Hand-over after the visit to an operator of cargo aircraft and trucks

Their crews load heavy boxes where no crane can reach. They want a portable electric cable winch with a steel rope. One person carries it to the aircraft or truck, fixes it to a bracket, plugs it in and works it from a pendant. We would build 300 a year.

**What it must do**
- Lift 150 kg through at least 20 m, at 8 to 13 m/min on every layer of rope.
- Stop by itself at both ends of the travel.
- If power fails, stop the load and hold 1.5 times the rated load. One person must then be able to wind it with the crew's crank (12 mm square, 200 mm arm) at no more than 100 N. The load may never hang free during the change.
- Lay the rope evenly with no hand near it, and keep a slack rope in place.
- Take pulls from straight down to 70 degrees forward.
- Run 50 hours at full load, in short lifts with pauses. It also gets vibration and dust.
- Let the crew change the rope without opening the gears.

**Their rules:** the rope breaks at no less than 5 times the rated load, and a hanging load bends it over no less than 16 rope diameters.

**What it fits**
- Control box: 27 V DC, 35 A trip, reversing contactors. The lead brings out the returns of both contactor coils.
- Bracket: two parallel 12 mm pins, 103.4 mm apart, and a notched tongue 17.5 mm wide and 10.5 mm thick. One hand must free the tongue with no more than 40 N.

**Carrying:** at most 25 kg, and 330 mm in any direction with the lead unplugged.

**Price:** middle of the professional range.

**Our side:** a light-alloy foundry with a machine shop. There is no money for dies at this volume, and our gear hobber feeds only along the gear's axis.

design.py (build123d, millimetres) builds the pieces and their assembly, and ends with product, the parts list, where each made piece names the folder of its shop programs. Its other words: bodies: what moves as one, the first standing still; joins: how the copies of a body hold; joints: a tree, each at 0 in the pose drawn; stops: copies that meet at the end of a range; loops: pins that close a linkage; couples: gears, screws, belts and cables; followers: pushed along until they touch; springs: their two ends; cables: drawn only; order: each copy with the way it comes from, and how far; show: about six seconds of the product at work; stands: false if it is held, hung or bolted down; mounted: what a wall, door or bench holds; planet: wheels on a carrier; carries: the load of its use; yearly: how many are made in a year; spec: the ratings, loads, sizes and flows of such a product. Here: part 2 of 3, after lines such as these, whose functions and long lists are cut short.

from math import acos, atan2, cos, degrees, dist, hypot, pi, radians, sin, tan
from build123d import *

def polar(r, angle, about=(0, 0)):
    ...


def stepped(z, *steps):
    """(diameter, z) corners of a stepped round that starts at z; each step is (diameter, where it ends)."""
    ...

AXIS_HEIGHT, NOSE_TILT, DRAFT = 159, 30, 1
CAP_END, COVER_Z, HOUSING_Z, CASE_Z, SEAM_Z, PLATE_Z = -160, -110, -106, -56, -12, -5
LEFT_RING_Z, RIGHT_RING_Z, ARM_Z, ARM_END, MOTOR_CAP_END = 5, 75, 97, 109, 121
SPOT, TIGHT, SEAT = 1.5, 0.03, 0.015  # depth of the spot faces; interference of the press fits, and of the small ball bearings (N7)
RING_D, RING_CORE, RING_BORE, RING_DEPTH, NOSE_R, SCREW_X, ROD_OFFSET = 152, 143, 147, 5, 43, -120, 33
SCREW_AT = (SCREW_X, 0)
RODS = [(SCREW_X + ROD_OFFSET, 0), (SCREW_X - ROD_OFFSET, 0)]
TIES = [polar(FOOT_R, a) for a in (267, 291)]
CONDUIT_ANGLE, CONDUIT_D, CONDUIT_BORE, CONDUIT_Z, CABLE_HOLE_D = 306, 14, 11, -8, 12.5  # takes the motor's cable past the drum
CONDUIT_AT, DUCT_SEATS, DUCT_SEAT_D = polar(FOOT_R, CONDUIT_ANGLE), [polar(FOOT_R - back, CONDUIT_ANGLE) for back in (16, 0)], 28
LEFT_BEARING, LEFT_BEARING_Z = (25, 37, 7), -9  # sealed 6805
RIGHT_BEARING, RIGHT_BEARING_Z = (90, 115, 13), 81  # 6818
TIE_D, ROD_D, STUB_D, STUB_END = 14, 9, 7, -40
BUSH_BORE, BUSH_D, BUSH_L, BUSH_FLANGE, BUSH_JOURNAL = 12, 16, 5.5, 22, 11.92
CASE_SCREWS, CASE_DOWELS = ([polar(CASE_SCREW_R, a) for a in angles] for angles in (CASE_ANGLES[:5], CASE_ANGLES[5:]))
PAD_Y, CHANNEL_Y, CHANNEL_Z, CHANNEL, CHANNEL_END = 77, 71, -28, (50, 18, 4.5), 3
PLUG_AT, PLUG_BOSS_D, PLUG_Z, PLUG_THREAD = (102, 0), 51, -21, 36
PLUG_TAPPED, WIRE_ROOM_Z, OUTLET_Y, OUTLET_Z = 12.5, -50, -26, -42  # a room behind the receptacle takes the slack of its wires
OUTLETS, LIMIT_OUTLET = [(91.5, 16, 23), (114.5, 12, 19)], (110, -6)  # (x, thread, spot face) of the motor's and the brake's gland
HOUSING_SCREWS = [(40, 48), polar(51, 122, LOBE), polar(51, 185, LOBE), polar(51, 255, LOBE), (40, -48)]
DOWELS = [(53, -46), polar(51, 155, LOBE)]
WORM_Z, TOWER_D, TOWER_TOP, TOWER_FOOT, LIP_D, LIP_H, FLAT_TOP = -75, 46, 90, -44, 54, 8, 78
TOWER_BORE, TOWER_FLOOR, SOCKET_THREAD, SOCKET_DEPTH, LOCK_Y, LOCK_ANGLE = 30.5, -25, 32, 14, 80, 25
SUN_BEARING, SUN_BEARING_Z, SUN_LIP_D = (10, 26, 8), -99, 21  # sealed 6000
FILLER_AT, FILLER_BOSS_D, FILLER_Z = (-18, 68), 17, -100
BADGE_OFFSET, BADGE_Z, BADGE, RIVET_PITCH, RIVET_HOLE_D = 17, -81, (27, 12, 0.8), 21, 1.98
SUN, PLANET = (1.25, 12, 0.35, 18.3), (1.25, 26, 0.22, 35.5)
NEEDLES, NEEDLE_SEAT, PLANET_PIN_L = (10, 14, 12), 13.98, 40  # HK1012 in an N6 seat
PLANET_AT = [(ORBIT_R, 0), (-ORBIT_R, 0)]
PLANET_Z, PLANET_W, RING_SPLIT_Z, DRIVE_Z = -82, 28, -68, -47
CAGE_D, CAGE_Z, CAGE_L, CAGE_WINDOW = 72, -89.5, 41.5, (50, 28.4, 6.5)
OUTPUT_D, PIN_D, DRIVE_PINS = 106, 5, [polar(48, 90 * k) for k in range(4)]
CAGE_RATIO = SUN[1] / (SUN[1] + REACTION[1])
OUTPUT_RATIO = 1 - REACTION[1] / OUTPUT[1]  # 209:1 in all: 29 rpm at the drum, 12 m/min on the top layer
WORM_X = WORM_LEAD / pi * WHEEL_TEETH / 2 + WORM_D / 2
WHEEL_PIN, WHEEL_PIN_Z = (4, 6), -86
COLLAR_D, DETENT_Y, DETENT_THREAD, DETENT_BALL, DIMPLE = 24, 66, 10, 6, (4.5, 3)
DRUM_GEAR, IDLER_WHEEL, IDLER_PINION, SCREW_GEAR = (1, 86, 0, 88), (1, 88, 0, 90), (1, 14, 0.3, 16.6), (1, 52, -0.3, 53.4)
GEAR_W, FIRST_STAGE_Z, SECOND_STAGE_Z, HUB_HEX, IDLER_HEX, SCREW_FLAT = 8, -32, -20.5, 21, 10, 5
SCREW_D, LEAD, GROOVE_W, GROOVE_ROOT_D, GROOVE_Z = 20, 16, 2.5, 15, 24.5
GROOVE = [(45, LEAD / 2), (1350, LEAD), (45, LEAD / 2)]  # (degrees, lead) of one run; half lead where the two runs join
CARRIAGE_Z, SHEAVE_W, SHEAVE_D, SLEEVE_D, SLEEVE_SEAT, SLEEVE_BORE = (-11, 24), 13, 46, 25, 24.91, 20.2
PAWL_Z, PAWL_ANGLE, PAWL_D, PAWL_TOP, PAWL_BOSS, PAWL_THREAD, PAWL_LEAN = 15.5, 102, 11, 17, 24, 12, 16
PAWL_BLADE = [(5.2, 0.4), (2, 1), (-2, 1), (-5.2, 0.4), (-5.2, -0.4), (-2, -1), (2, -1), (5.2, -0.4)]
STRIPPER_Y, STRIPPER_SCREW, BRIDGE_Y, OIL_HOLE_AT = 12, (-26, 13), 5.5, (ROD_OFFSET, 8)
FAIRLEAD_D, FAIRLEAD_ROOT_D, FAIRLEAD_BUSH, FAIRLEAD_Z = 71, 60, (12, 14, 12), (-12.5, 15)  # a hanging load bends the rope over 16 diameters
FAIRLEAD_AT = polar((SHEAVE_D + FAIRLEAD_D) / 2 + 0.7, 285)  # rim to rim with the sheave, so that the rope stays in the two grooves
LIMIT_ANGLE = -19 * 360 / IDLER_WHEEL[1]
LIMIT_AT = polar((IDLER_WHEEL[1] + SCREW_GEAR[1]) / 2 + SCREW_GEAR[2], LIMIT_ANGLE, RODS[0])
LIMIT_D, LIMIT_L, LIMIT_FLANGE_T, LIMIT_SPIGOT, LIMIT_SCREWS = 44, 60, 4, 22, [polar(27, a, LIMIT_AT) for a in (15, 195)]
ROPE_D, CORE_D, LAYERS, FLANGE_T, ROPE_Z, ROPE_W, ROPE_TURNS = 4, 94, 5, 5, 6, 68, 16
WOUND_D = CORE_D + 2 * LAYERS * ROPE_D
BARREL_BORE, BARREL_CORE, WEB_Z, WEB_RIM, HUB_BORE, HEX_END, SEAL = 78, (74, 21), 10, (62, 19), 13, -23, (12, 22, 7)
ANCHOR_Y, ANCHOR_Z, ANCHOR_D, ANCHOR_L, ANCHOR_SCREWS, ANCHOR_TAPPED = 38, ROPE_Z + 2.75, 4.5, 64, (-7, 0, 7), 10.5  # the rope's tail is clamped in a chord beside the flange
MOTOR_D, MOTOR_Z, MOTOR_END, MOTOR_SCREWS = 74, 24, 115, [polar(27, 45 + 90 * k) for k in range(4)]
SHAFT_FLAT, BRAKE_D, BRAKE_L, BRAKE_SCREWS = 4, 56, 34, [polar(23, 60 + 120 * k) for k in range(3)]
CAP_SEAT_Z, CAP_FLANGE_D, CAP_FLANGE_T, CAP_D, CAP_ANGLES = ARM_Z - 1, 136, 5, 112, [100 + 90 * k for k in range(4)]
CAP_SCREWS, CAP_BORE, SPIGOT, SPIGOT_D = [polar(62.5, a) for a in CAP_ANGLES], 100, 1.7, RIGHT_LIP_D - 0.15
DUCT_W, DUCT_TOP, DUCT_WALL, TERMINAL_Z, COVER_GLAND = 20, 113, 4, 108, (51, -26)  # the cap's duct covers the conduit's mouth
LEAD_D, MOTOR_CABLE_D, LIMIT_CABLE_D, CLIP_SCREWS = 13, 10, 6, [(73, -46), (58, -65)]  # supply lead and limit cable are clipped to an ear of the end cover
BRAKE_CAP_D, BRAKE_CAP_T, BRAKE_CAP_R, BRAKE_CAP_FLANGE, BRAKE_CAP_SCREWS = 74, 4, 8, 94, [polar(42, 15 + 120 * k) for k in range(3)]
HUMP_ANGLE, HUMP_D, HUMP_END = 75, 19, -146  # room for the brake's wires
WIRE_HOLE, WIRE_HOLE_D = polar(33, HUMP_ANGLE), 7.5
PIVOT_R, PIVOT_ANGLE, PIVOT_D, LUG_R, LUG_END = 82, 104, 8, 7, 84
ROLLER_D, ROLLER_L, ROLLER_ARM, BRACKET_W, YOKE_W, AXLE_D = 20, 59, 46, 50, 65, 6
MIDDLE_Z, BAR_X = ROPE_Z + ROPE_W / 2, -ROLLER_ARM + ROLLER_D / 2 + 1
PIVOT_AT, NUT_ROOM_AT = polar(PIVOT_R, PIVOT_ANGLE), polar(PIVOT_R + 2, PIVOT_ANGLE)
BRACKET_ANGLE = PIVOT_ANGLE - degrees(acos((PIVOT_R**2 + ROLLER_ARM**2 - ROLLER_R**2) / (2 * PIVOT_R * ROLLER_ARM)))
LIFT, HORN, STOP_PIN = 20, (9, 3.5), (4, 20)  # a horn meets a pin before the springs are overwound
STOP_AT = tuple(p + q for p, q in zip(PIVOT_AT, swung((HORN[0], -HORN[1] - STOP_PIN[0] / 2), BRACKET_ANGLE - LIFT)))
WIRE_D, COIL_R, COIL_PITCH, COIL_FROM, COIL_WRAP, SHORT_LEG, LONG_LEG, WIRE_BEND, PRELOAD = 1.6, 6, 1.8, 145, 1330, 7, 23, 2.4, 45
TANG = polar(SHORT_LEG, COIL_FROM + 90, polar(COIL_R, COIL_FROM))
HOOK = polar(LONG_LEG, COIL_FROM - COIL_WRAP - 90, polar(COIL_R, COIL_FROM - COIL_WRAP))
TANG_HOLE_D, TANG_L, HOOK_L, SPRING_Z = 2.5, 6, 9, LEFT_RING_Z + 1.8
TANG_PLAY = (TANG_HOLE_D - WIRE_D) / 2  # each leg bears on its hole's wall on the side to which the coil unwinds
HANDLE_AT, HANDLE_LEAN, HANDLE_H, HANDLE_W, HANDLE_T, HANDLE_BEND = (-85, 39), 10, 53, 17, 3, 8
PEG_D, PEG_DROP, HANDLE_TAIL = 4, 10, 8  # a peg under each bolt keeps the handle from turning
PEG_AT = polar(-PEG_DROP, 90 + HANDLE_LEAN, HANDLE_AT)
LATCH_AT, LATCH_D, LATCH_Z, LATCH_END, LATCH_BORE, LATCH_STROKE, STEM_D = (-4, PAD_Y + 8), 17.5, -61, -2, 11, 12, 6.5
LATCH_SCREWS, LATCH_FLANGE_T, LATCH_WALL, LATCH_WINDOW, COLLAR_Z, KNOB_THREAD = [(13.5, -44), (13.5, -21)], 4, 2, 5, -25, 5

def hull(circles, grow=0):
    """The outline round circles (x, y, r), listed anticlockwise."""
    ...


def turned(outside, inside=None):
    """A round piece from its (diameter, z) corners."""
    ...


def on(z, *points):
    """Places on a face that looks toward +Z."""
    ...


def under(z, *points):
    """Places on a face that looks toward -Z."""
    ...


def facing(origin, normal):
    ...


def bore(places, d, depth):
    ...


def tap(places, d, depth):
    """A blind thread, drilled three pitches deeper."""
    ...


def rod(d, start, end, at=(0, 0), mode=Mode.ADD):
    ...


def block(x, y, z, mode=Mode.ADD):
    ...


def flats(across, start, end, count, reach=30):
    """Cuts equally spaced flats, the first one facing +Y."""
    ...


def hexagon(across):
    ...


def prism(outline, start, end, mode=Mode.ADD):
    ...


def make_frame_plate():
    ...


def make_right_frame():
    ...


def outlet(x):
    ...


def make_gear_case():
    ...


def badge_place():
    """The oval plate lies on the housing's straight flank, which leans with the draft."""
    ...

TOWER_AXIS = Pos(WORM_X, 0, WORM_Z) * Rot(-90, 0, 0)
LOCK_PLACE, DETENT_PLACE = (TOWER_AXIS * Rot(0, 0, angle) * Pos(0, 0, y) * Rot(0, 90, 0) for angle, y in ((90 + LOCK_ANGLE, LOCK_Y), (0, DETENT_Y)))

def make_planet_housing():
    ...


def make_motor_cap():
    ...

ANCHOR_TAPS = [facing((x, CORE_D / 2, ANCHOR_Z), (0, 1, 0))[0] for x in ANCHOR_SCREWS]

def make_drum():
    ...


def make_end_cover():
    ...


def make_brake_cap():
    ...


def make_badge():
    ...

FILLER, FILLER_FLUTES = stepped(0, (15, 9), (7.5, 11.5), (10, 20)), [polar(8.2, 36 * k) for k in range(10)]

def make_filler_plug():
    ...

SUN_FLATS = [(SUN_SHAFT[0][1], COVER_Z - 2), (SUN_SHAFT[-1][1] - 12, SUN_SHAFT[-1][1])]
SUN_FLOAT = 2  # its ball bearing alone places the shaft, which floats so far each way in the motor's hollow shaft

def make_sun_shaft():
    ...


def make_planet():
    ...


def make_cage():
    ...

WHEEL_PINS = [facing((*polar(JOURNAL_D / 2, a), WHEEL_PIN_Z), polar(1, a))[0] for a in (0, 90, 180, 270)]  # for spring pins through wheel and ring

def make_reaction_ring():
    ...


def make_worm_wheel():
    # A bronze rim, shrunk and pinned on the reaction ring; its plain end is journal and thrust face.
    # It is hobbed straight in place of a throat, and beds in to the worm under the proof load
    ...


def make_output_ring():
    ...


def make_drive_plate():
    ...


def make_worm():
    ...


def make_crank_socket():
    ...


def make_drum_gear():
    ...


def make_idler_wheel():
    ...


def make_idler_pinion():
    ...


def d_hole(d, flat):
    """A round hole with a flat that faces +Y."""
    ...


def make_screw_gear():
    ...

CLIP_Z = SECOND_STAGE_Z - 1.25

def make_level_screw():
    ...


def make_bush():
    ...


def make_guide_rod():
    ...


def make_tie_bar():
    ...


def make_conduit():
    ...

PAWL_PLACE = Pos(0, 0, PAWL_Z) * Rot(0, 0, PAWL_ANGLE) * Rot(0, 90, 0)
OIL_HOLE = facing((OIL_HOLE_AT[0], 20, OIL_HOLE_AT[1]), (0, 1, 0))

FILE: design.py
def carriage_casting():
    """Drawn about the screw, with the sheave's middle at z = 0."""
    left, right = CARRIAGE_Z
    gap = SHEAVE_W / 2 + 0.5
    with BuildPart() as carriage:
        with BuildSketch(Plane.XY.offset(left)) as side:
            Polygon((41, -8), (41, 16), (24, 24), (10, 18), (-14, 18), (-21, STRIPPER_Y), (-41, STRIPPER_Y), (-41, -8), (-22, -8), (-10, -18), (10, -18), (22, -8), align=None)
            fillet(side.vertices().filter_by(lambda v: abs(v.X) > 40), 4)
            fillet(side.vertices().sort_by(Axis.Y)[-1], 10)
        extrude(amount=right - left)
        prism(hull([(-4, -4, 15), (*FAIRLEAD_AT, 13), (22, -4, 10)]), *FAIRLEAD_Z)
        with BuildSketch(Plane.XY.offset(gap)):
            Polygon((10, 0), polar(12, PAWL_ANGLE - 90, polar(PAWL_BOSS, PAWL_ANGLE)), polar(9, PAWL_ANGLE + 90, polar(PAWL_BOSS, PAWL_ANGLE)), (-16, 0), align=None)
        extrude(amount=right - gap, dir=(0, 0, 1))
        with BuildSketch(Plane.XY.offset(-gap)):  # the slot is open under the front bridge, so that the rope never meets the casting
            edge = SHEAVE_D / 2 + 1
            Polygon((-45, -80), (45, -80), (45, -8), (edge, -8), (edge, 40), (-edge, 40), (-edge, BRIDGE_Y), (-45, BRIDGE_Y), align=None)
        extrude(amount=2 * gap, dir=(0, 0, 1), mode=Mode.SUBTRACT)
    return carriage.part


def make_carriage():
    with BuildPart() as carriage:
        add(carriage_casting())
        bore(on(CARRIAGE_Z[1]), SLEEVE_SEAT, 40)
        bore(on(CARRIAGE_Z[1], (ROD_OFFSET, 0), (-ROD_OFFSET, 0)), ROD_D + 0.15, 40)
        bore(on(CARRIAGE_Z[1], FAIRLEAD_AT), FAIRLEAD_SEAT, 40)
        bore(OIL_HOLE, 2, 18)
        bore([PAWL_PLACE * Pos(0, 0, PAWL_BOSS)], PAWL_D, PAWL_BOSS)
        bore([PAWL_PLACE * Pos(0, 0, PAWL_BOSS)], PAWL_THREAD, PAWL_BOSS - PAWL_TOP + 1.5)
        tap(facing((STRIPPER_SCREW[0], STRIPPER_Y, STRIPPER_SCREW[1]), (0, 1, 0)), 3, 5.5)
    return carriage.part


SLEEVE = stepped(CARRIAGE_Z[0], (SLEEVE_D - 0.05, CARRIAGE_Z[1]))


def make_sleeve():
    with BuildPart() as sleeve:
        add(turned(SLEEVE))
        bore(on(CARRIAGE_Z[1]), SLEEVE_BORE, 40)
        bore([PAWL_PLACE * Pos(0, 0, PAWL_BOSS)], PAWL_D + 0.2, PAWL_BOSS)
    return sleeve.part


def grooved_wheel(d, root_d, hole_d):
    low = polar(GROOVE_R, 90 + GROOVE_FLANK, (root_d / 2 + GROOVE_R, 0))
    mouth = low[1] + (d / 2 - low[0]) * tan(radians(GROOVE_FLANK))
    with BuildPart() as wheel:
        rod(d, -SHEAVE_W / 2, SHEAVE_W / 2)
        with BuildSketch(Plane.XZ):
            with BuildLine():
                ThreePointArc(low, (root_d / 2, 0), (low[0], -low[1]))
                Polyline(low, (d / 2, mouth), (d / 2, -mouth), (low[0], -low[1]))
            make_face()
        revolve(axis=Axis.Z, mode=Mode.SUBTRACT)
        bore(on(SHEAVE_W / 2), hole_d, SHEAVE_W)
    return wheel.part


SHEAVE, FAIRLEAD, GROOVE_R, GROOVE_FLANK = (SHEAVE_D, 35, SLEEVE_D), (FAIRLEAD_D, FAIRLEAD_ROOT_D, FAIRLEAD_BUSH[1]), 0.53 * ROPE_D, 20  # H7 seat for the ISO 3547 bush, which is sold oversize


def make_sheave():
    return grooved_wheel(*SHEAVE)


def make_fairlead():
    return grooved_wheel(*FAIRLEAD)


FAIRLEAD_PIN = stepped(FAIRLEAD_Z[0], (FAIRLEAD_BUSH[0] - 0.04, FAIRLEAD_Z[1]))
FAIRLEAD_SEAT = FAIRLEAD_PIN[0][0] - TIGHT  # the pressed pin ties the two cheeks together


def make_fairlead_pin():
    return turned(FAIRLEAD_PIN)


STRIPPER, STRIPPER_T = [(-35, -8), (-22, -8), (-22, -2.5), (-18, -1.2), (-18, 1.2), (-22, 2.5), (-22, 22), (-35, 22)], 1.5


def make_stripper():
    with BuildPart() as stripper:
        with BuildSketch() as outline:
            Polygon(*STRIPPER, align=None)
            fillet(outline.vertices().group_by(Axis.X)[0], 2)
        extrude(amount=STRIPPER_T)
        bore(on(STRIPPER_T, STRIPPER_SCREW), 3.4, STRIPPER_T)
    return stripper.part


PAWL = stepped(GROOVE_ROOT_D / 2 + 0.2, (PAWL_D - 0.05, PAWL_TOP))
BLADE_TOP, PAWL_PLUG, PLUG_SLOT = SCREW_D / 2 + 0.2, stepped(PAWL_TOP + 0.1, (PAWL_THREAD, 31)), (1.5, 2)


def make_pawl():
    with BuildPart() as pawl:
        rod(PAWL[0][0], BLADE_TOP, PAWL_TOP)
        with BuildSketch(Plane.XY.offset(PAWL[0][1])):
            Polygon(*PAWL_BLADE, align=None)
        extrude(amount=BLADE_TOP - PAWL[0][1])
    return pawl.part


def make_pawl_plug():
    with BuildPart() as plug:
        add(turned(PAWL_PLUG))
        block((-10, 10), (-PLUG_SLOT[0] / 2, PLUG_SLOT[0] / 2), (PAWL_PLUG[-1][1] - PLUG_SLOT[1], 40), Mode.SUBTRACT)
    return plug.part

# ---- Pressure roller, handle and latch

def bracket_casting():
    """Drawn about its pivot, with the roller toward -X."""
    half = BRACKET_W / 2
    with BuildPart() as bracket:
        add(turned([(16, -half), (16, -half + 3), (12, -half + 10), (12, half - 10), (16, half - 3), (16, half)]))
        with BuildSketch(Plane.XZ):  # web with its arch
            with Locations((BAR_X / 2, 0)):
                Rectangle(-BAR_X, BRACKET_W - 2)
            with Locations((-23, 0)):
                Ellipse(12, half - 2, mode=Mode.SUBTRACT)
                Rectangle(20, BRACKET_W, align=(Align.MAX, Align.CENTER), mode=Mode.SUBTRACT)
        extrude(amount=1.5, both=True)
        for side in (-1, 1):
            prism(hull([(0, 0, 7.5), (BAR_X + 4, 0, 3.5)]), *sorted((side * (half - 3), side * half)))
            prism(hull([(BAR_X + 1, 0, 3.5), (-ROLLER_ARM, 0, 8)]), *sorted((side * (ROLLER_L / 2 + 0.5), side * YOKE_W / 2)))
        block((BAR_X, BAR_X + 5), (-4, 4), (-YOKE_W / 2, YOKE_W / 2))
        prism(hull([(0, 0, HORN[1]), (HORN[0], 0, HORN[1])]), half - 3, half)
    return bracket.part


HOOK_AT = polar(-TANG_PLAY, COIL_FROM - COIL_WRAP, HOOK)


def make_roller_bracket():
    with BuildPart() as bracket:
        add(bracket_casting())
        bore(on(YOKE_W / 2), PIVOT_D + 0.15, YOKE_W)
        bore(on(YOKE_W / 2, (-ROLLER_ARM, 0)), AXLE_D - TIGHT, YOKE_W)
        bore(on(BRACKET_W / 2, HOOK_AT) + under(-BRACKET_W / 2, HOOK_AT), TANG_HOLE_D, HOOK_L)
    return bracket.part


ROLLER = stepped(-ROLLER_L / 2, (ROLLER_D, ROLLER_L / 2))
PIVOT_PIN, PIVOT_HEX = stepped(LEFT_RING_Z - 9, (6, LEFT_RING_Z - 2), (4.6, LEFT_RING_Z), (PIVOT_D, LUG_END + 5)), 7


def make_roller():
    with BuildPart() as roller:
        add(turned(ROLLER))
        bore(on(ROLLER_L / 2), AXLE_D + 0.05, ROLLER_L)
    return roller.part


def make_pivot_pin():
    """It goes in last, through the right frame: the springs are hooked slack, and wound up as the bracket is pushed into line."""
    with BuildPart() as pin:
        add(turned(PIVOT_PIN))
        flats(PIVOT_HEX / 2, LUG_END, PIVOT_PIN[-1][1], 6)
    return pin.part


def torsion_spring(way):
    """Tang in the frame, coil on the pivot, hook in the bracket; way is 1 if it winds toward +Z. Fitted, it is PRELOAD degrees tighter than free."""
    rise = COIL_PITCH * COIL_WRAP / 360
    coil = Rot(0, 0, COIL_FROM) * Edge.make_helix(COIL_PITCH, rise, COIL_R, lefthand=True)
    with BuildPart() as spring:
        with BuildLine() as wire:
            FilletPolyline((*TANG, -TANG_L), (*TANG, 0), coil @ 0, radius=WIRE_BEND)
            add(coil)
            FilletPolyline(coil @ 1, (*HOOK, rise), (*HOOK, rise + HOOK_L), radius=WIRE_BEND)
        with BuildSketch(Plane((*TANG, -TANG_L))):
            Circle(WIRE_D / 2)
        sweep(path=wire.wire(), transition=Transition.TRANSFORMED)
    return spring.part if way > 0 else spring.part.mirror(Plane.XY)


def make_left_spring():
    return torsion_spring(1)


def make_right_spring():
    return torsion_spring(-1)


def make_handle():
    """Drawn about its two bolts, with the grip toward +Y."""
    inner = (PLATE_Z + HANDLE_T, ARM_END)
    with BuildPart() as handle:
        with BuildSketch(Plane.YZ) as strap:
            with Locations((0, sum(inner) / 2)):
                RectangleRounded(2 * HANDLE_H, inner[1] - inner[0] + 2 * HANDLE_T, HANDLE_BEND + HANDLE_T)
                RectangleRounded(2 * (HANDLE_H - HANDLE_T), inner[1] - inner[0], HANDLE_BEND, mode=Mode.SUBTRACT)
        extrude(amount=HANDLE_W / 2, both=True)
        prism(hull([(0, -HANDLE_TAIL, HANDLE_W / 2), (0, 2 * HANDLE_H, HANDLE_W / 2)]), SEAM_Z, MOTOR_CAP_END, Mode.INTERSECT)
        bore(on(MOTOR_CAP_END), 6.6, 150)
        bore(on(MOTOR_CAP_END, (0, -PEG_DROP)), PEG_D + 0.3, 150)
    return handle.part


LATCH_BASE = PAD_Y - LATCH_AT[1]


def latch_casting():
    """Drawn about its bolt."""
    with BuildPart() as latch:
        rod(LATCH_D, LATCH_Z, LATCH_END)
        block((-10, 10), (-10, LATCH_BASE), (LATCH_Z, LATCH_END), Mode.SUBTRACT)
        with BuildSketch(Plane.XZ.offset(-LATCH_BASE)):
            Polygon((0, CASE_Z), (8, CASE_Z), (19, -49), (19, SEAM_Z), (0, SEAM_Z), align=None)
        extrude(amount=-LATCH_FLANGE_T)
        with BuildSketch(Plane.XZ.offset(-LATCH_BASE)) as lug:
            Polygon((0, -15), (17, -15), (17, -7), (8, LATCH_END), (0, LATCH_END), align=None)
            fillet(lug.vertices().group_by(Axis.X)[-1], 3)
        extrude(amount=-12)
    return latch.part


def make_latch_body():
    with BuildPart() as latch:
        add(latch_casting())
        bore(under(LATCH_Z), LATCH_BORE, LATCH_END - LATCH_WALL - LATCH_Z)
        bore(on(LATCH_END), STEM_D + 0.1, 5)
        with BuildSketch(Plane.XZ.offset(-LATCH_BASE)):
            with Locations((CHANNEL_END - LATCH_AT[0] - CHANNEL[0] / 2, CHANNEL_Z)):
                RectangleRounded(*CHANNEL)
        extrude(amount=-LATCH_WINDOW, mode=Mode.SUBTRACT)
        for x, z in LATCH_SCREWS:
            bore(facing((x, LATCH_BASE, z), (0, -1, 0)), 4.5, LATCH_FLANGE_T)
    return latch.part


LATCH_BOLT = stepped(LATCH_Z + 0.5, (LATCH_BORE - 0.06, -50), (5, COLLAR_Z - 5), (LATCH_BORE - 0.06, COLLAR_Z),
                     (7.6, LATCH_END - LATCH_WALL - LATCH_STROKE), (STEM_D, LATCH_END), (3.8, LATCH_END + 1.6), (KNOB_THREAD, LATCH_END + 10))
LATCH_KNOB, KNOB_FLUTES = stepped(LATCH_END, (15, 16), (15.5, 20)), [polar(8.1, 22.5 * k) for k in range(16)]
LATCH_SPRING = {"wire": 0.7, "outer": 9.5, "active_coils": 7, "free_length": 26, "fitted_length": LATCH_END - LATCH_WALL - COLLAR_Z}


def make_latch_bolt():
    """Its collar lies in a notch of the mounting bracket's tongue; the slot holds it while the knob is tightened."""
    with BuildPart() as bolt:
        add(turned(LATCH_BOLT))
        block((-10, 10), (-PLUG_SLOT[0] / 2, PLUG_SLOT[0] / 2), (LATCH_Z, LATCH_BOLT[0][1] + PLUG_SLOT[1]), Mode.SUBTRACT)
    return bolt.part


def make_latch_knob():
    with BuildPart() as knob:
        add(turned(LATCH_KNOB))
        tap(under(LATCH_END), KNOB_THREAD, 12)
        bore(on(LATCH_KNOB[-1][1], *KNOB_FLUTES), 1.5, 4)
    return knob.part


def make_latch_spring():
    return tube(LATCH_SPRING["outer"] - 2 * LATCH_SPRING["wire"], LATCH_SPRING["outer"], LATCH_SPRING["fitted_length"])


# ---- Bought parts

def tube(inner, outer, length):
    return turned(stepped(0, (outer, length)), stepped(0, (inner, length)))


def bearing_ring(size, outer):
    middle = size[0] + 0.32 * (size[1] - size[0])
    return tube(middle + 0.6, size[1], size[2]) if outer else tube(size[0], middle, size[2])


def cap_screw(d, length):
    with BuildPart() as screw:
        add(turned(stepped(-length, (d, 0), (1.5 * d + 1, d))))
        prism(hexagon(d - 1), d / 2, d, Mode.SUBTRACT)
    return screw.part


def pan_screw(d, length):
    head, height = {3: (5.6, 2.4), 4: (8, 3.1), 5: (9.5, 3.7)}[d]
    with BuildPart() as screw:
        add(turned([*stepped(-length, (d, 0), (head, 0.45 * height)), (0.85 * head, 0.8 * height), (0.6 * head, height)]))
        with Locations(Pos(0, 0, height), Pos(0, 0, height) * Rot(0, 0, 90)):
            Box(d, d / 5, height, mode=Mode.SUBTRACT)
    return screw.part


def hex_part(across, height, hole=0, shank=None):
    with BuildPart() as part:
        prism(hexagon(across), 0, height)
        if hole:
            bore(on(height), hole, height)
        if shank:
            rod(shank[0], -shank[1], 0)
    return part.part


def dowel(d, length):
    return turned([(0.8 * d, 0), (d, 0.1 * d), (d, length - 0.1 * d), (0.8 * d, length)])


def make_clip():
    with BuildPart() as clip:
        add(tube(10, 20, 1.2))
        block((-4.2, 4.2), (0, 12), (0, 1.2), Mode.SUBTRACT)
    return clip.part


def clip_loop(d):
    """The place of a cable in its P-clip."""
    return Pos(d / 2 + 7.5, 0, d / 2 + 2.2) * Rot(90, 0, 0)


def make_cable_clip(d):
    with BuildPart() as clip:
        block((-5, clip_loop(d).position.X), (-4.5, 4.5), (0, 1.6))
        with Locations(clip_loop(d) * Pos(0, 0, -4.5)):
            add(tube(d, d + 4, 9))
        bore(on(1.6), 4.3, 2)
    return clip.part


def make_gland(d):
    across, neck, nut, height, hole = {12: (15, 12, 16.8, 22, 7), 16: (19, 15.2, 21.3, 25, 10)}[d]
    with BuildPart() as gland:
        add(hex_part(across, 3.5, shank=(d, 8)))
        add(turned([*stepped(3.5, (neck, 5.5), (nut, height - 6)), (nut - 1, height - 5), (neck, height)]))
        bore(on(height), hole, 40)
    return gland.part


def make_grommet(cable_d, hole_d):
    return turned(stepped(-4, (hole_d + 0.05, 0), (hole_d + 3.5, 1.5)), stepped(-4, (cable_d + 0.1, 1.5)))


def set_screw(d, length):
    with BuildPart() as screw:
        add(turned([(0.76 * d, -length), (d, 0.12 * d - length), (d, 0)]))
        prism(hexagon(d / 2), -d / 2, 0, Mode.SUBTRACT)
    return screw.part


def make_seal():
    inner, outer, width = SEAL
    return turned(stepped(0, (outer + 0.1, width)), [(inner + 2, 0), (inner - 0.2, 1.5), (inner + 2, 4), (inner + 2, width)])


DETENT_SEATED = COLLAR_D / 2 + (DETENT_BALL**2 - DIMPLE[0] ** 2) ** 0.5 / 2  # the ball's centre, in a dimple


def make_detent():
    nose = COLLAR_D / 2 + 1
    with BuildPart() as body:
        rod(DETENT_THREAD, nose, nose + 19)
        bore(under(nose), DETENT_BALL + 0.06, 6)
        prism(hexagon(5), nose + 15, nose + 19, Mode.SUBTRACT)
    return body.part


LIMIT_INLET = Pos(*LIMIT_AT, CASE_Z - 46) * Rot(0, 0, -30) * Rot(0, 90, 0) * Pos(0, 0, LIMIT_D / 2)
LIMIT_CLIP_Z = FIRST_STAGE_Z + GEAR_W


def make_limit_switch():
    with BuildPart() as unit:
        with Locations(LIMIT_AT):
            add(turned([(LIMIT_D - 4, CASE_Z - LIMIT_L), (LIMIT_D, CASE_Z - LIMIT_L + 2), (LIMIT_D, CASE_Z), *stepped(CASE_Z, (LIMIT_SPIGOT - 0.05, CASE_Z + 6))]))
        prism(hull([(*at, 5.5) for at in LIMIT_SCREWS]), CASE_Z - LIMIT_FLANGE_T, CASE_Z)
        with Locations(LIMIT_INLET):
            add(turned([*stepped(-3, (16, 12)), (11, 16)]))
        bore([LIMIT_INLET * Pos(0, 0, 16)], LIMIT_CABLE_D, 20)
        bore(on(CASE_Z, *LIMIT_SCREWS), 4.5, LIMIT_FLANGE_T)
        bore(on(CASE_Z + 6, LIMIT_AT), BUSH_BORE, 20)
        bore(on(CASE_Z - 4, LIMIT_AT), 16.1, 4)
    return unit.part


def make_limit_shaft():
    with BuildPart() as shaft:
        add(turned(stepped(CASE_Z - 13.9, (BUSH_JOURNAL, CASE_Z - 7.9), (16, CASE_Z - 4.1), (BUSH_JOURNAL, LIMIT_CLIP_Z), (10, LIMIT_CLIP_Z + 1.25), (BUSH_JOURNAL, LIMIT_CLIP_Z + 3.5))))
        flats(SCREW_FLAT, FIRST_STAGE_Z, 0, 1)
    return shaft.part


def make_rope():
    pitch, r = ROPE_W / ROPE_TURNS, WOUND_D / 2 - ROPE_D / 2
    with BuildPart() as rope:
        with BuildSketch(Plane.XZ):
            with Locations((CORE_D / 2, ROPE_Z)):
                Rectangle(r - CORE_D / 2, ROPE_W, align=(Align.MIN, Align.MIN))
            with Locations((r, MIDDLE_Z)), GridLocations(0, pitch, 1, ROPE_TURNS):
                Circle(ROPE_D / 2)
        revolve(axis=Axis.Z)
        with Locations(*facing((0, ANCHOR_Y - (ANCHOR_D - ROPE_D) / 2, ANCHOR_Z), (1, 0, 0))):  # the tail
            rod(ROPE_D, -22, 36)
    return rope.part


def make_rope_eye():
    # Swaged eye on the rope's free end
    with BuildPart() as eye:
        add(turned([(8, -16), (8, -3), (5, 0)]))
        with Locations(Pos(0, 0, -23) * Rot(0, 90, 0)):
            Torus(7, 2.5)
    return eye.part


MOTOR_TERMINALS = [(*polar(MOTOR_D / 2 + 6, CONDUIT_ANGLE + side), TERMINAL_Z) for side in (-33, 33, -11, 11)]  # armature, then thermal switch
BRAKE_TERMINALS = [(*polar(BRAKE_D / 2 + 3, HUMP_ANGLE + side), COVER_Z - 12) for side in (-6, 6)]


def make_motor():
    with BuildPart() as motor:
        rod(MOTOR_D, MOTOR_Z, MOTOR_END)
        bore(under(MOTOR_Z), 16.06, 20)
        bore(under(MOTOR_Z + 6), 20.1, 4.2)
        bore(on(MOTOR_END, *MOTOR_SCREWS), 5, 10)
        for x, y, z in MOTOR_TERMINALS:
            with Locations(*facing((x, y, z), (x, y, 0))):
                rod(5, -8, 0)
    return motor.part


def make_motor_shaft():
    with BuildPart() as shaft:
        add(turned(stepped(SUN_FLATS[1][0] + SUN_FLOAT, (16, MOTOR_Z + 6.1), (20, MOTOR_Z + 10.1), (16, MOTOR_Z + 19.9))))
        prism(d_hole(10, SHAFT_FLAT + 0.02), SUN_FLATS[1][0], SUN_FLATS[1][1] + SUN_FLOAT, Mode.SUBTRACT)
    return shaft.part


def make_brake():
    with BuildPart() as brake:
        add(turned(stepped(COVER_Z - BRAKE_L, (BRAKE_D, COVER_Z)), stepped(COVER_Z - BRAKE_L, (20.1, COVER_Z - 9), (38.1, COVER_Z - 5), (20.1, COVER_Z))))
        bore(on(COVER_Z, *BRAKE_SCREWS), 4.5, BRAKE_L)
        for x, y, z in BRAKE_TERMINALS:
            with Locations(*facing((x, y, z), (x, y, 0))):
                rod(3, -5, 0)
    return brake.part


def make_brake_disc():
    with BuildPart() as hub:
        add(turned(stepped(SUN_FLATS[0][0], (20, COVER_Z - 9), (38, COVER_Z - 5), (20, SUN_FLATS[0][1]))))
        prism(d_hole(10, SHAFT_FLAT + 0.02), *SUN_FLATS[0], Mode.SUBTRACT)
    return hub.part


PINS, CONTACT_D, NUT_THREAD, INSERT_D = [*(polar(9.5, 60 * k) for k in range(6)), (0, 0)], 3.6, 39, 30
CUP_Z, INSERT_Z, PIN_END = PLUG_Z - 15, PLUG_Z - 8, PLUG_Z + 45
REAR_D, REAR_END, BOOT_WALL, BOOT_Z, BOOT_END = 32, PLUG_Z + 38, 3, PLUG_Z + 27.5, PLUG_Z + 76  # the boot is clamped on the plug's rear
BOOT_D, SPOUT_D, SPOUT_Z, SPOUT_L = REAR_D + 2 * BOOT_WALL, LEAD_D + 2 * BOOT_WALL, PLUG_Z + 65, 31


def make_receptacle():
    # The shell is screwed in empty. Its insert is wired outside and pushed in to the lip, where the unit's own key and ring hold it
    return turned(stepped(PLUG_Z - 10, (PLUG_THREAD, PLUG_Z), (47, PLUG_Z + 8), (NUT_THREAD, PLUG_Z + 21)), stepped(PLUG_Z - 10, (INSERT_D - 3, INSERT_Z), (INSERT_D, PLUG_Z + 21)))


def make_receptacle_insert():
    with BuildPart() as insert:
        rod(INSERT_D, INSERT_Z, PLUG_Z + 6)
        for at in PINS:
            rod(CONTACT_D, CUP_Z, PLUG_Z + 16, at)
    return insert.part


def make_connector():
    """The plug's coupling nut."""
    with BuildPart() as nut:
        prism(hexagon(44), PLUG_Z + 8.5, PLUG_Z + 26)
        add(turned([(47, PLUG_Z + 8.5), (51, PLUG_Z + 10), (51, PLUG_Z + 24), (44, PLUG_Z + 26)]), mode=Mode.INTERSECT)
        bore(on(PLUG_Z + 26), 32.1, 20)
        bore(on(PLUG_Z + 23), NUT_THREAD, 20)
        bore(facing((*polar(22, 30), PLUG_Z + 17), polar(1, 30)), 3.5, 1.5)  # for a lock wire's screw
    return nut.part


def make_connector_insert():
    with BuildPart() as insert:
        add(turned(stepped(PLUG_Z + 6, (INSERT_D - 0.1, PLUG_Z + 21), (36, PLUG_Z + 23), (REAR_D, REAR_END))))
        bore(under(PLUG_Z + 6, *PINS), CONTACT_D, 11)
        for at in PINS[:6]:
            rod(5, REAR_END, PIN_END, at)
    return insert.part


def make_plug_boot():
    """It covers the wires behind the plug, with the lead's spout toward +X."""
    mouth = facing((SPOUT_L, 0, SPOUT_Z), (1, 0, 0))
    with BuildPart() as boot:
        add(turned([(BOOT_D, BOOT_Z), (BOOT_D, BOOT_END - BOOT_WALL), (REAR_D, BOOT_END)]))
        with Locations(*mouth):
            rod(SPOUT_D, -SPOUT_L, 0)
        bore(under(BOOT_Z), REAR_D - TIGHT, BOOT_END - BOOT_WALL - BOOT_Z)
        bore(mouth, LEAD_D, SPOUT_L)
    return boot.part


def make_hose_clip(d):
    with BuildPart() as clip:
        add(tube(d - TIGHT, d + 1.6, 9))
        block((-6, 6), (d / 2 + 0.2, d / 2 + 7), (0.5, 8.5))
    return clip.part


def make_supply_plug():
    # On the lead's far end
    with BuildPart() as plug:
        add(turned([(30, -40), (30, -14), (16, 0)]))
        for at in PINS[:6]:
            rod(CONTACT_D, -52, -40, at)
    return plug.part


# ---- Places

BASE = Plane((0, 0, AXIS_HEIGHT), (0, *polar(1, NOSE_TILT)), (1, 0, 0)).location
UPRIGHT = BASE * Rot(0, 0, -NOSE_TILT)
TOWER, DETENT, DRUM_PLACE = UPRIGHT * TOWER_AXIS, UPRIGHT * DETENT_PLACE, BASE * Rot(0, 0, -60)
IDLER_TURN = 180 / IDLER_WHEEL[1]
SCREW_TURN = (21.5 * 360 - IDLER_TURN * IDLER_PINION[1]) / SCREW_GEAR[1]
TRAVELLED = (SCREW_TURN - PAWL_ANGLE - GROOVE[0][0] / 2 + 3 * 360) * LEAD / 360  # the pawl is in the left-hand groove
IDLER = BASE * Pos(*RODS[0]) * Rot(0, 0, IDLER_TURN)
SCREW = BASE * Pos(*SCREW_AT) * Rot(0, 0, SCREW_TURN)
CARRIAGE = BASE * Pos(*SCREW_AT, GROOVE_Z + TRAVELLED - PAWL_Z)
BRACKET = BASE * Pos(*PIVOT_AT, MIDDLE_Z) * Rot(0, 0, BRACKET_ANGLE)
LATCH = BASE * Pos(*LATCH_AT)
CONNECTOR = BASE * Pos(*PLUG_AT) * Rot(0, 0, 30)
BOOT = BASE * Pos(*PLUG_AT)
LIMIT = BASE * Pos(*LIMIT_AT) * Rot(0, 0, LIMIT_ANGLE + 180)
MOTOR_OUTLET, BRAKE_OUTLET = (BASE * outlet(x)[0] for x, _, _ in OUTLETS)
LIMIT_GLAND, BRAKE_GLAND = BASE * under(CASE_Z, LIMIT_OUTLET)[0], UPRIGHT * under(COVER_Z, COVER_GLAND)[0]
LEAD_CLIP, CABLE_CLIP = (UPRIGHT * place * Rot(0, 0, angle) for place, angle in zip(under(COVER_Z, *CLIP_SCREWS), (0, 55)))

SPRING_PLACES = [BRACKET * Pos(0, 0, side * (MIDDLE_Z - SPRING_Z)) for side in (-1, 1)]


def spot(place, *point):
    """A point of a place, in the product's frame."""
    return list((place * Pos(*point)).position)


def way(place, *direction):
    return list(Vector(spot(place, *direction)) - place.position)


FAIRLEAD_R = (FAIRLEAD_ROOT_D + ROPE_D) / 2
ROPE_REACH = (SCREW_X + FAIRLEAD_AT[0], FAIRLEAD_AT[1])

ROPE_HEADING = degrees(atan2(ROPE_REACH[1], ROPE_REACH[0]) + acos(((WOUND_D - ROPE_D) / 2 + FAIRLEAD_R) / hypot(*ROPE_REACH))) + 270  # from the top layer to the fairlead
PLUMB = 270 - NOSE_TILT
ROPE_DROP = spot(CARRIAGE, *polar(FAIRLEAD_R, PLUMB - 90, FAIRLEAD_AT))
EYE_AT = [ROPE_DROP[0], ROPE_DROP[1], 32.5]
SUPPLY_AT = [-115, 140, 15]

if __name__ == "__main__":
    planet, needles, bush, guide, tie, gland = make_planet(), tube(*NEEDLES), make_bush(), make_guide_rod(), make_tie_bar(), make_gland(12)
    screw_gear, clip = make_screw_gear(), make_clip()
    assembly = Compound(children=[
        BASE * make_frame_plate(),  # Frame plate-1
        BASE * make_right_frame(),  # Right frame-1
        BASE * make_gear_case(),  # Gear case-1
        UPRIGHT * make_planet_housing(),  # Planet housing-1
        BASE * make_motor_cap(),  # Motor cap-1
        UPRIGHT * make_end_cover(),  # End cover-1
        UPRIGHT * make_brake_cap(),  # Brake cap-1
        UPRIGHT * badge_place() * make_badge(),  # Oval plate-1
        UPRIGHT * Pos(*FILLER_AT, FILLER_Z - FILLER[1][1]) * make_filler_plug(),  # Filler plug-1
        *[BASE * Pos(*at) * tie for at in TIES],  # Tie bar
        BASE * Pos(*CONDUIT_AT) * make_conduit(),  # Conduit-1
        DRUM_PLACE * make_drum(),  # Drum-1
        BASE * Pos(0, 0, WEB_Z - SEAL[2]) * make_seal(),  # Shaft seal-1
        DRUM_PLACE * make_rope(),  # Rope-1
        *[DRUM_PLACE * place * Pos(0, 0, ANCHOR_Y - ANCHOR_D / 2 + ROPE_D + 6 - CORE_D / 2) * set_screw(5, 6) for place in ANCHOR_TAPS],  # Anchor screw
        Pos(*EYE_AT) * make_rope_eye(),  # Rope eye-1
        BASE * Pos(0, 0, LEFT_BEARING_Z) * bearing_ring(LEFT_BEARING, False),  # Hub bearing inner-1
        BASE * Pos(0, 0, LEFT_BEARING_Z) * bearing_ring(LEFT_BEARING, True),  # Hub bearing outer-1
        BASE * Pos(0, 0, RIGHT_BEARING_Z) * bearing_ring(RIGHT_BEARING, False),  # Barrel bearing inner-1
        BASE * Pos(0, 0, RIGHT_BEARING_Z) * bearing_ring(RIGHT_BEARING, True),  # Barrel bearing outer-1
        BASE * Pos(0, 0, SUN_BEARING_Z) * bearing_ring(SUN_BEARING, False),  # Sun bearing inner-1
        BASE * Pos(0, 0, SUN_BEARING_Z) * bearing_ring(SUN_BEARING, True),  # Sun bearing outer-1
        BASE * make_motor(),  # Motor-1
        UPRIGHT * Rot(0, 0, 180 / SUN[1]) * make_motor_shaft(),  # Motor shaft-1
        UPRIGHT * make_brake(),  # Brake-1
        UPRIGHT * Rot(0, 0, 180 / SUN[1]) * make_brake_disc(),  # Brake disc-1
        UPRIGHT * Rot(0, 0, 180 / SUN[1]) * make_sun_shaft(),  # Sun shaft-1
        UPRIGHT * make_cage(),  # Cage-1
        *[UPRIGHT * Pos(*at, PLANET_Z) * planet for at in PLANET_AT],  # Planet
        *[UPRIGHT * Pos(*at, PLANET_Z + z) * needles for at in PLANET_AT for z in (1, 15)],  # Needle bearing
        *[UPRIGHT * Pos(*at, CAGE_Z + (CAGE_L - PLANET_PIN_L) / 2) * dowel(NEEDLES[0], PLANET_PIN_L) for at in PLANET_AT],  # Planet pin
        UPRIGHT * make_reaction_ring(),  # Reaction ring-1
        UPRIGHT * make_worm_wheel(),  # Worm wheel-1
        *[UPRIGHT * place * Pos(0, 0, -0.4 - WHEEL_PIN[1]) * tube(2.4, *WHEEL_PIN) for place in WHEEL_PINS],  # Wheel pin
        UPRIGHT * make_output_ring(),  # Output ring-1
        BASE * make_drive_plate(),  # Drive plate-1
        *[BASE * Pos(*at, DRIVE_Z - 8) * dowel(PIN_D, 16) for at in DRIVE_PINS],  # Drive pin
        TOWER * make_worm(),  # Worm-1
        DETENT * make_detent(),  # Detent-1
        DETENT * Pos(0, 0, DETENT_SEATED) * Sphere(DETENT_BALL / 2),  # Detent ball-1
        TOWER * Pos(0, 0, TOWER_TOP) * make_crank_socket(),  # Crank socket-1
        BASE * Pos(*SCREW_AT, PLATE_Z - SPOT) * bush,  # Bush-1
        BASE * under(ARM_Z + SPOT, SCREW_AT)[0] * bush,  # Bush-2
        TOWER * Pos(0, 0, TOWER_FLOOR) * bush,  # Bush-3
        BASE * make_drum_gear(),  # Drum gear-1
        IDLER * Pos(0, 0, FIRST_STAGE_Z) * make_idler_wheel(),  # Idler wheel-1
        IDLER * make_idler_pinion(),  # Idler pinion-1
        SCREW * Pos(0, 0, SECOND_STAGE_Z) * screw_gear,  # Screw gear-1
        SCREW * Pos(0, 0, CLIP_Z) * clip,  # Clip-1
        BASE * make_limit_switch(),  # Limit switch-1
        LIMIT * make_limit_shaft(),  # Limit shaft-1
        LIMIT * Pos(0, 0, FIRST_STAGE_Z) * screw_gear,  # Screw gear-2
        LIMIT * Pos(0, 0, LIMIT_CLIP_Z) * clip,  # Clip-2
        SCREW * make_level_screw(),  # Level screw-1
        *[BASE * Pos(*at) * guide for at in RODS],  # Guide rod
        CARRIAGE * make_carriage(),  # Carriage-1
        CARRIAGE * make_sleeve(),  # Sleeve-1
        CARRIAGE * make_sheave(),  # Sheave-1
        CARRIAGE * Pos(*FAIRLEAD_AT) * make_fairlead(),  # Fairlead roller-1
        CARRIAGE * Pos(*FAIRLEAD_AT, -FAIRLEAD_BUSH[2] / 2) * tube(FAIRLEAD_BUSH[0], FAIRLEAD_BUSH[1] + TIGHT, FAIRLEAD_BUSH[2]),  # Fairlead bush-1
        CARRIAGE * Pos(*FAIRLEAD_AT) * make_fairlead_pin(),  # Fairlead pin-1
        CARRIAGE * Pos(0, STRIPPER_Y + STRIPPER_T) * Rot(90, 0, 0) * make_stripper(),  # Stripper-1
        CARRIAGE * PAWL_PLACE * Rot(0, 0, 90 - PAWL_LEAN) * make_pawl(),  # Pawl-1
        CARRIAGE * PAWL_PLACE * Rot(0, 0, 80) * make_pawl_plug(),  # Pawl plug-1
        CARRIAGE * PAWL_PLACE * Pos(0, 0, PAWL_BOSS) * Rot(0, 0, 30) * hex_part(16, 4, PAWL_THREAD),  # Lock nut-1
        BASE * Pos(*PIVOT_AT) * make_pivot_pin(),  # Pivot pin-1
        BASE * Pos(*STOP_AT, MIDDLE_Z + BRACKET_W / 2 - 3) * dowel(*STOP_PIN),  # Stop pin-1
        BRACKET * make_roller_bracket(),  # Roller bracket-1
        BRACKET * Pos(-ROLLER_ARM, 0) * make_roller(),  # Roller-1
        BRACKET * Pos(-ROLLER_ARM, 0, -YOKE_W / 2) * dowel(AXLE_D, YOKE_W),  # Roller axle-1
        SPRING_PLACES[0] * make_left_spring(),  # Left spring-1
        SPRING_PLACES[1] * make_right_spring(),  # Right spring-1
        BASE * Pos(*HANDLE_AT) * Rot(0, 0, HANDLE_LEAN) * make_handle(),  # Handle-1
        LATCH * make_latch_body(),  # Latch body-1
        LATCH * make_latch_bolt(),  # Latch bolt-1
        LATCH * make_latch_knob(),  # Latch knob-1
        LATCH * Pos(0, 0, COLLAR_Z) * make_latch_spring(),  # Latch spring-1
        CONNECTOR * make_receptacle(),  # Receptacle-1
        CONNECTOR * make_receptacle_insert(),  # Receptacle insert-1
        CONNECTOR * make_connector(),  # Connector-1
        CONNECTOR * make_connector_insert(),  # Connector insert-1
        BOOT * make_plug_boot(),  # Plug boot-1
        BOOT * Pos(0, 0, BOOT_Z + 0.7) * make_hose_clip(BOOT_D),  # Boot clamp-1
        BOOT * facing((SPOUT_L - 10, 0, SPOUT_Z), (1, 0, 0))[0] * make_hose_clip(SPOUT_D),  # Lead clamp-1
        UPRIGHT * on(HOUSING_Z, WIRE_HOLE)[0] * make_grommet(6, WIRE_HOLE_D),  # Grommet-1
        BASE * under(SEAM_Z, CONDUIT_AT)[0] * make_grommet(MOTOR_CABLE_D, CABLE_HOLE_D),  # Conduit grommet-1
        *[place * gland for place in (BRAKE_OUTLET, BRAKE_GLAND, LIMIT_GLAND)],  # Gland
        MOTOR_OUTLET * make_gland(16),  # Motor gland-1
        LEAD_CLIP * make_cable_clip(LEAD_D),  # Lead clip-1
        CABLE_CLIP * make_cable_clip(LIMIT_CABLE_D),  # Cable clip-1
        *[place * Pos(0, 0, 1.6) * pan_screw(4, 6) for place in (LEAD_CLIP, CABLE_CLIP)],  # Clip screw
        *[BASE * place * cap_screw(4, 12) for place in under(CASE_Z - LIMIT_FLANGE_T, *LIMIT_SCREWS)],  # Limit screw
        Pos(*SUPPLY_AT) * Rot(0, -90, 0) * make_supply_plug(),  # Supply plug-1
        *[BASE * place * cap_screw(5, 45) for place in under(CASE_Z + 6, *CASE_SCREWS)],  # Case screw
        *[BASE * place * cap_screw(4, 16) for place in under(CASE_Z + 5, *RODS)],  # Rod screw
        *[BASE * place * hex_part(10, 5.2, 6) for place in on(ARM_END, *RODS)],  # Rod nut
        *[BASE * place * cap_screw(6, 20) for place in under(SEAM_Z, *TIES) + on(ARM_Z - SPOT, *TIES)],  # Tie screw
        *[place * dowel(PIN_D, 12) for place in [UPRIGHT * p for p in on(CASE_Z - 6, *DOWELS)] + [BASE * p for p in on(SEAM_Z - 6, *CASE_DOWELS)]],  # Dowel
        *[UPRIGHT * place * pan_screw(5, 60) for place in under(COVER_Z, *HOUSING_SCREWS)],  # Housing screw
        *[UPRIGHT * place * cap_screw(4, 40) for place in under(COVER_Z - BRAKE_L, *BRAKE_SCREWS)],  # Brake screw
        *[UPRIGHT * place * pan_screw(4, 8) for place in under(COVER_Z - BRAKE_CAP_T, *BRAKE_CAP_SCREWS)],  # Brake cap screw
        *[BASE * place * cap_screw(5, 12) for place in on(MOTOR_CAP_END - SPOT, *MOTOR_SCREWS)],  # Motor screw
        *[BASE * place * pan_screw(5, 16) for place in on(CAP_SEAT_Z + CAP_FLANGE_T - SPOT, *CAP_SCREWS)],  # Cap screw
        *[BASE * place * hex_part(10, 4, shank=(6, 10)) for place in on(PLATE_Z + HANDLE_T, HANDLE_AT) + on(ARM_END + HANDLE_T, HANDLE_AT)],  # Handle bolt
        *[BASE * Pos(*PEG_AT, z + HANDLE_T - 8) * dowel(PEG_D, 8) for z in (PLATE_Z, ARM_END)],  # Handle peg
        *[LATCH * facing((x, LATCH_BASE + LATCH_FLANGE_T, z), (0, 1, 0))[0] * pan_screw(4, 10) for x, z in LATCH_SCREWS],  # Latch screw
        UPRIGHT * LOCK_PLACE * Pos(0, 0, SOCKET_THREAD / 2 + 10) * pan_screw(5, 10),  # Socket screw-1
        CARRIAGE * facing((STRIPPER_SCREW[0], STRIPPER_Y + STRIPPER_T, STRIPPER_SCREW[1]), (0, 1, 0))[0] * pan_screw(3, 6),  # Stripper screw-1
        *[UPRIGHT * badge_place() * Pos(side * RIVET_PITCH / 2, 0, BADGE[2]) * turned([*stepped(-4, (2, 0)), (3.5, 0), (3, 0.8), (1.5, 1.2)]) for side in (-1, 1)],  # Rivet
    ])

GREY, CAST, ALLOY, CASE_STEEL, TOUGH, BRONZE = "#b7c0c6 paint", "aluminium A356", "aluminium 6061-T6", "case-hardening steel 16MnCr5", "alloy steel 42CrMo4", "phosphor bronze"
FREE_CUTTING, RIGHT, LEFT, UP, OUT = "free-cutting steel 11SMnPb30", [1, 0, 0], [-1, 0, 0], [0, 0, 1], way(BASE, 0, 1, 0)
PAWL_WAY, AXIS = way(CARRIAGE * PAWL_PLACE, 0, 0, 1), spot(BASE, 0, 0, 0)
RATED, ROPE_TRAVEL = 1470, 24800  # newtons; the 26 m rope less its three dead turns
ROPE_PER_DEGREE = pi * (WOUND_D - ROPE_D) / 360
MOTOR_TURN = 360 / CAGE_RATIO / OUTPUT_RATIO  # motor degrees for one turn of the drum


def made(name, material, finish, **more):
    return {name: {"folder": name.lower().replace(" ", "_"), "material": material, "finish": finish, **more}}


def thread(male, d, pitch, start, end):
    return {"male": male, "d": d, "pitch": pitch, "from": list(start), "to": list(end)}


def copies(name, count):
    return [f"{name}-{k + 1}" for k in range(count)]


def hinge(name, parent, at=AXIS, axis=RIGHT, **more):
    return {"name": name, "type": "hinge", "on": parent, "moves": name, "at": at, "axis": axis, **more}


def put(names, side=None, travel=60, **more):
    return {"put": names if isinstance(names, list) else [names], **({"from": side, "travel": travel} if side else {}), **more}


def lead(d, colour, *points):
    return {"d": d, "finish": colour, "through": [["frame", list(p)] for p in points]}

def through(gland, side=0):
    """A cable, or one of two cores, on its way in through a gland."""
    return [spot(gland, 0, 1.7 * side, z) for z in (32, 20, 6, -9)]


def from_cup(pole):
    """A wire's way from a solder cup of the receptacle into the room behind it."""
    return [spot(CONNECTOR, *PINS[pole], z) for z in (CUP_Z, OUTLET_Z)]


MOTOR = "reversible DC motor 27 V 550 W 6000 rpm, short-time duty, with hollow shaft and a thermal cut-out on two terminals of its own"
BRAKE = "spring-applied brake 27 V 12 W 1.5 Nm"
LIMIT_SWITCH = "geared cam limit switch 1:150, sealed, 12 mm shaft, two adjustable cams, each opening a contact of 27 V 5 A"
PLUNGER = "ball spring plunger M10 x 19, 55 to 100 N, with locking patch"
RECEPTACLE, PLUG = "circular receptacle 7-pole 27 V 40 A, M36 x 1.5, with front-loading insert", "circular plug 7-pole 27 V 40 A with coupling nut"

MOTOR_A, MOTOR_B, BRAKE_PLUS, HOIST_COIL, LOWER_COIL, MINUS, RETURN = range(7)  # the connector's poles; the last is only a tie point
TERMINALS = [spot(CONNECTOR, *at, PIN_END) for at in PINS]
LEAD_END, CONDUIT_END = spot(BOOT, 14, 0, SPOUT_Z), spot(BASE, *CONDUIT_AT, ARM_Z - 4)
RED, BLUE, GREEN, BLACK = "#d0202a plastic", "#7fb5cf plastic", "#a9c98f plastic", "black rubber"

product = {
    "name": "Electric cable winch with level wind",
    "yearly": 300,
    "pieces": {
        **made("Frame plate", CAST, GREY, threads=[thread(False, 6, 1, (*PIVOT_AT, LEFT_RING_Z), (*PIVOT_AT, LEFT_RING_Z - 11))]),
        **made("Right frame", CAST, GREY), **made("Gear case", CAST, GREY), **made("Motor cap", CAST, GREY),
        **made("Planet housing", CAST, GREY, threads=[
            thread(False, SOCKET_THREAD, 1.5, (WORM_X, TOWER_TOP, WORM_Z), (WORM_X, TOWER_TOP - SOCKET_DEPTH - 2, WORM_Z)),
            thread(False, 10, 1.5, (*FILLER_AT, FILLER_Z), (*FILLER_AT, FILLER_Z + 14))]),
        **made("End cover", "mild steel S235", GREY), **made("Brake cap", CAST, GREY),
        **made("Oval plate", "aluminium 5052-H32", "black paint"),
        **made("Filler plug", ALLOY, "#8f2a1c paint", threads=[thread(True, 10, 1.5, (0, 0, FILLER[-2][1]), (0, 0, FILLER[-1][1]))]),
        **made("Tie bar", FREE_CUTTING, "zinc steel"), **made("Conduit", ALLOY, "aluminium"), **made("Drum", "ductile iron", "#4a3c34 paint"),
        **made("Sun shaft", CASE_STEEL, "steel"), **made("Planet", CASE_STEEL, "steel"), **made("Cage", BRONZE, "bronze"),
        **made("Reaction ring", TOUGH, "steel"), **made("Output ring", TOUGH, "steel"), **made("Drive plate", "steel C45", "steel"),
        **made("Worm", TOUGH, "#7a6a5a steel"), **made("Worm wheel", BRONZE, "bronze"), **made("Bush", BRONZE, "bronze"),
        **made("Crank socket", "brass C360", "brass", threads=[thread(True, SOCKET_THREAD, 1.5, (0, 0, -SOCKET_DEPTH), (0, 0, -3))]),
        **made("Drum gear", "steel C45", "steel"), **made("Idler wheel", "steel C45", "steel"), **made("Idler pinion", BRONZE, "bronze"),
        **made("Screw gear", "steel C45", "steel"), **made("Level screw", TOUGH, "steel"), **made("Guide rod", TOUGH, "chrome"),
        **made("Carriage", CAST, GREY, threads=[thread(False, PAWL_THREAD, 1, spot(PAWL_PLACE, 0, 0, PAWL_BOSS), spot(PAWL_PLACE, 0, 0, PAWL_TOP - 1.5))]),
        **made("Sleeve", BRONZE, "bronze"), **made("Sheave", TOUGH, "#9a8a68 zinc steel"), **made("Fairlead roller", TOUGH, "zinc steel"),
        **made("Fairlead pin", "stainless steel 303", "stainless steel"), **made("Stripper", "stainless steel 304", "stainless steel"), **made("Pawl", BRONZE, "bronze"),
        **made("Pawl plug", FREE_CUTTING, "zinc steel", threads=[thread(True, PAWL_THREAD, 1, (0, 0, PAWL_PLUG[0][1]), (0, 0, PAWL_PLUG[-1][1]))]),
        **made("Pivot pin", FREE_CUTTING, "zinc steel", threads=[thread(True, 6, 1, (0, 0, PIVOT_PIN[0][1]), (0, 0, PIVOT_PIN[1][1]))]),
        **made("Roller bracket", "cast steel", "#d9532b paint"), **made("Roller", FREE_CUTTING, "zinc steel"),
        **made("Left spring", "spring steel", "#6b6158 steel", flexible=True), **made("Right spring", "spring steel", "#6b6158 steel", flexible=True),
        **made("Handle", "mild steel S235", "zinc steel"), **made("Latch body", CAST, GREY),
        **made("Latch bolt", "stainless steel 303", "stainless steel", threads=[thread(True, KNOB_THREAD, 0.8, (0, 0, LATCH_BOLT[-2][1]), (0, 0, LATCH_BOLT[-1][1]))]),
        **made("Latch knob", ALLOY, "aluminium", threads=[thread(False, KNOB_THREAD, 0.8, (0, 0, LATCH_END), (0, 0, LATCH_END + 12))]),
        **made("Latch spring", "stainless steel 304", "stainless steel"),
        "Rope": {"bought": "steel wire rope 4 mm 7x19, 10 kN, 26 m, with fused tail", "material": "steel", "finish": "#6e5d54 steel", "grams": 1650},
        "Rope eye": {"bought": "swaged eye terminal for 4 mm rope", "material": "stainless steel", "finish": "stainless steel", "grams": 15},
        **{f"{name} bearing {ring}": {"bought": size} for ring in ("inner", "outer") for name, size in (("Hub", "BEARING 6805"), ("Sun", "BEARING 6000"))},
        **{f"Barrel bearing {ring}": {"bought": "sealed ball bearing 6818, 90 x 115 x 13", "material": "steel", "finish": "steel", "grams": 140} for ring in ("inner", "outer")},
        "Needle bearing": {"bought": "drawn cup needle bearing HK1012, 10 x 14 x 12", "material": "steel", "finish": "steel", "grams": 5},
        "Planet pin": {"bought": "bearing pin 10 h6 x 40, hardened to 60 HRC and ground", "material": "hardened steel", "finish": "steel", "grams": 25},
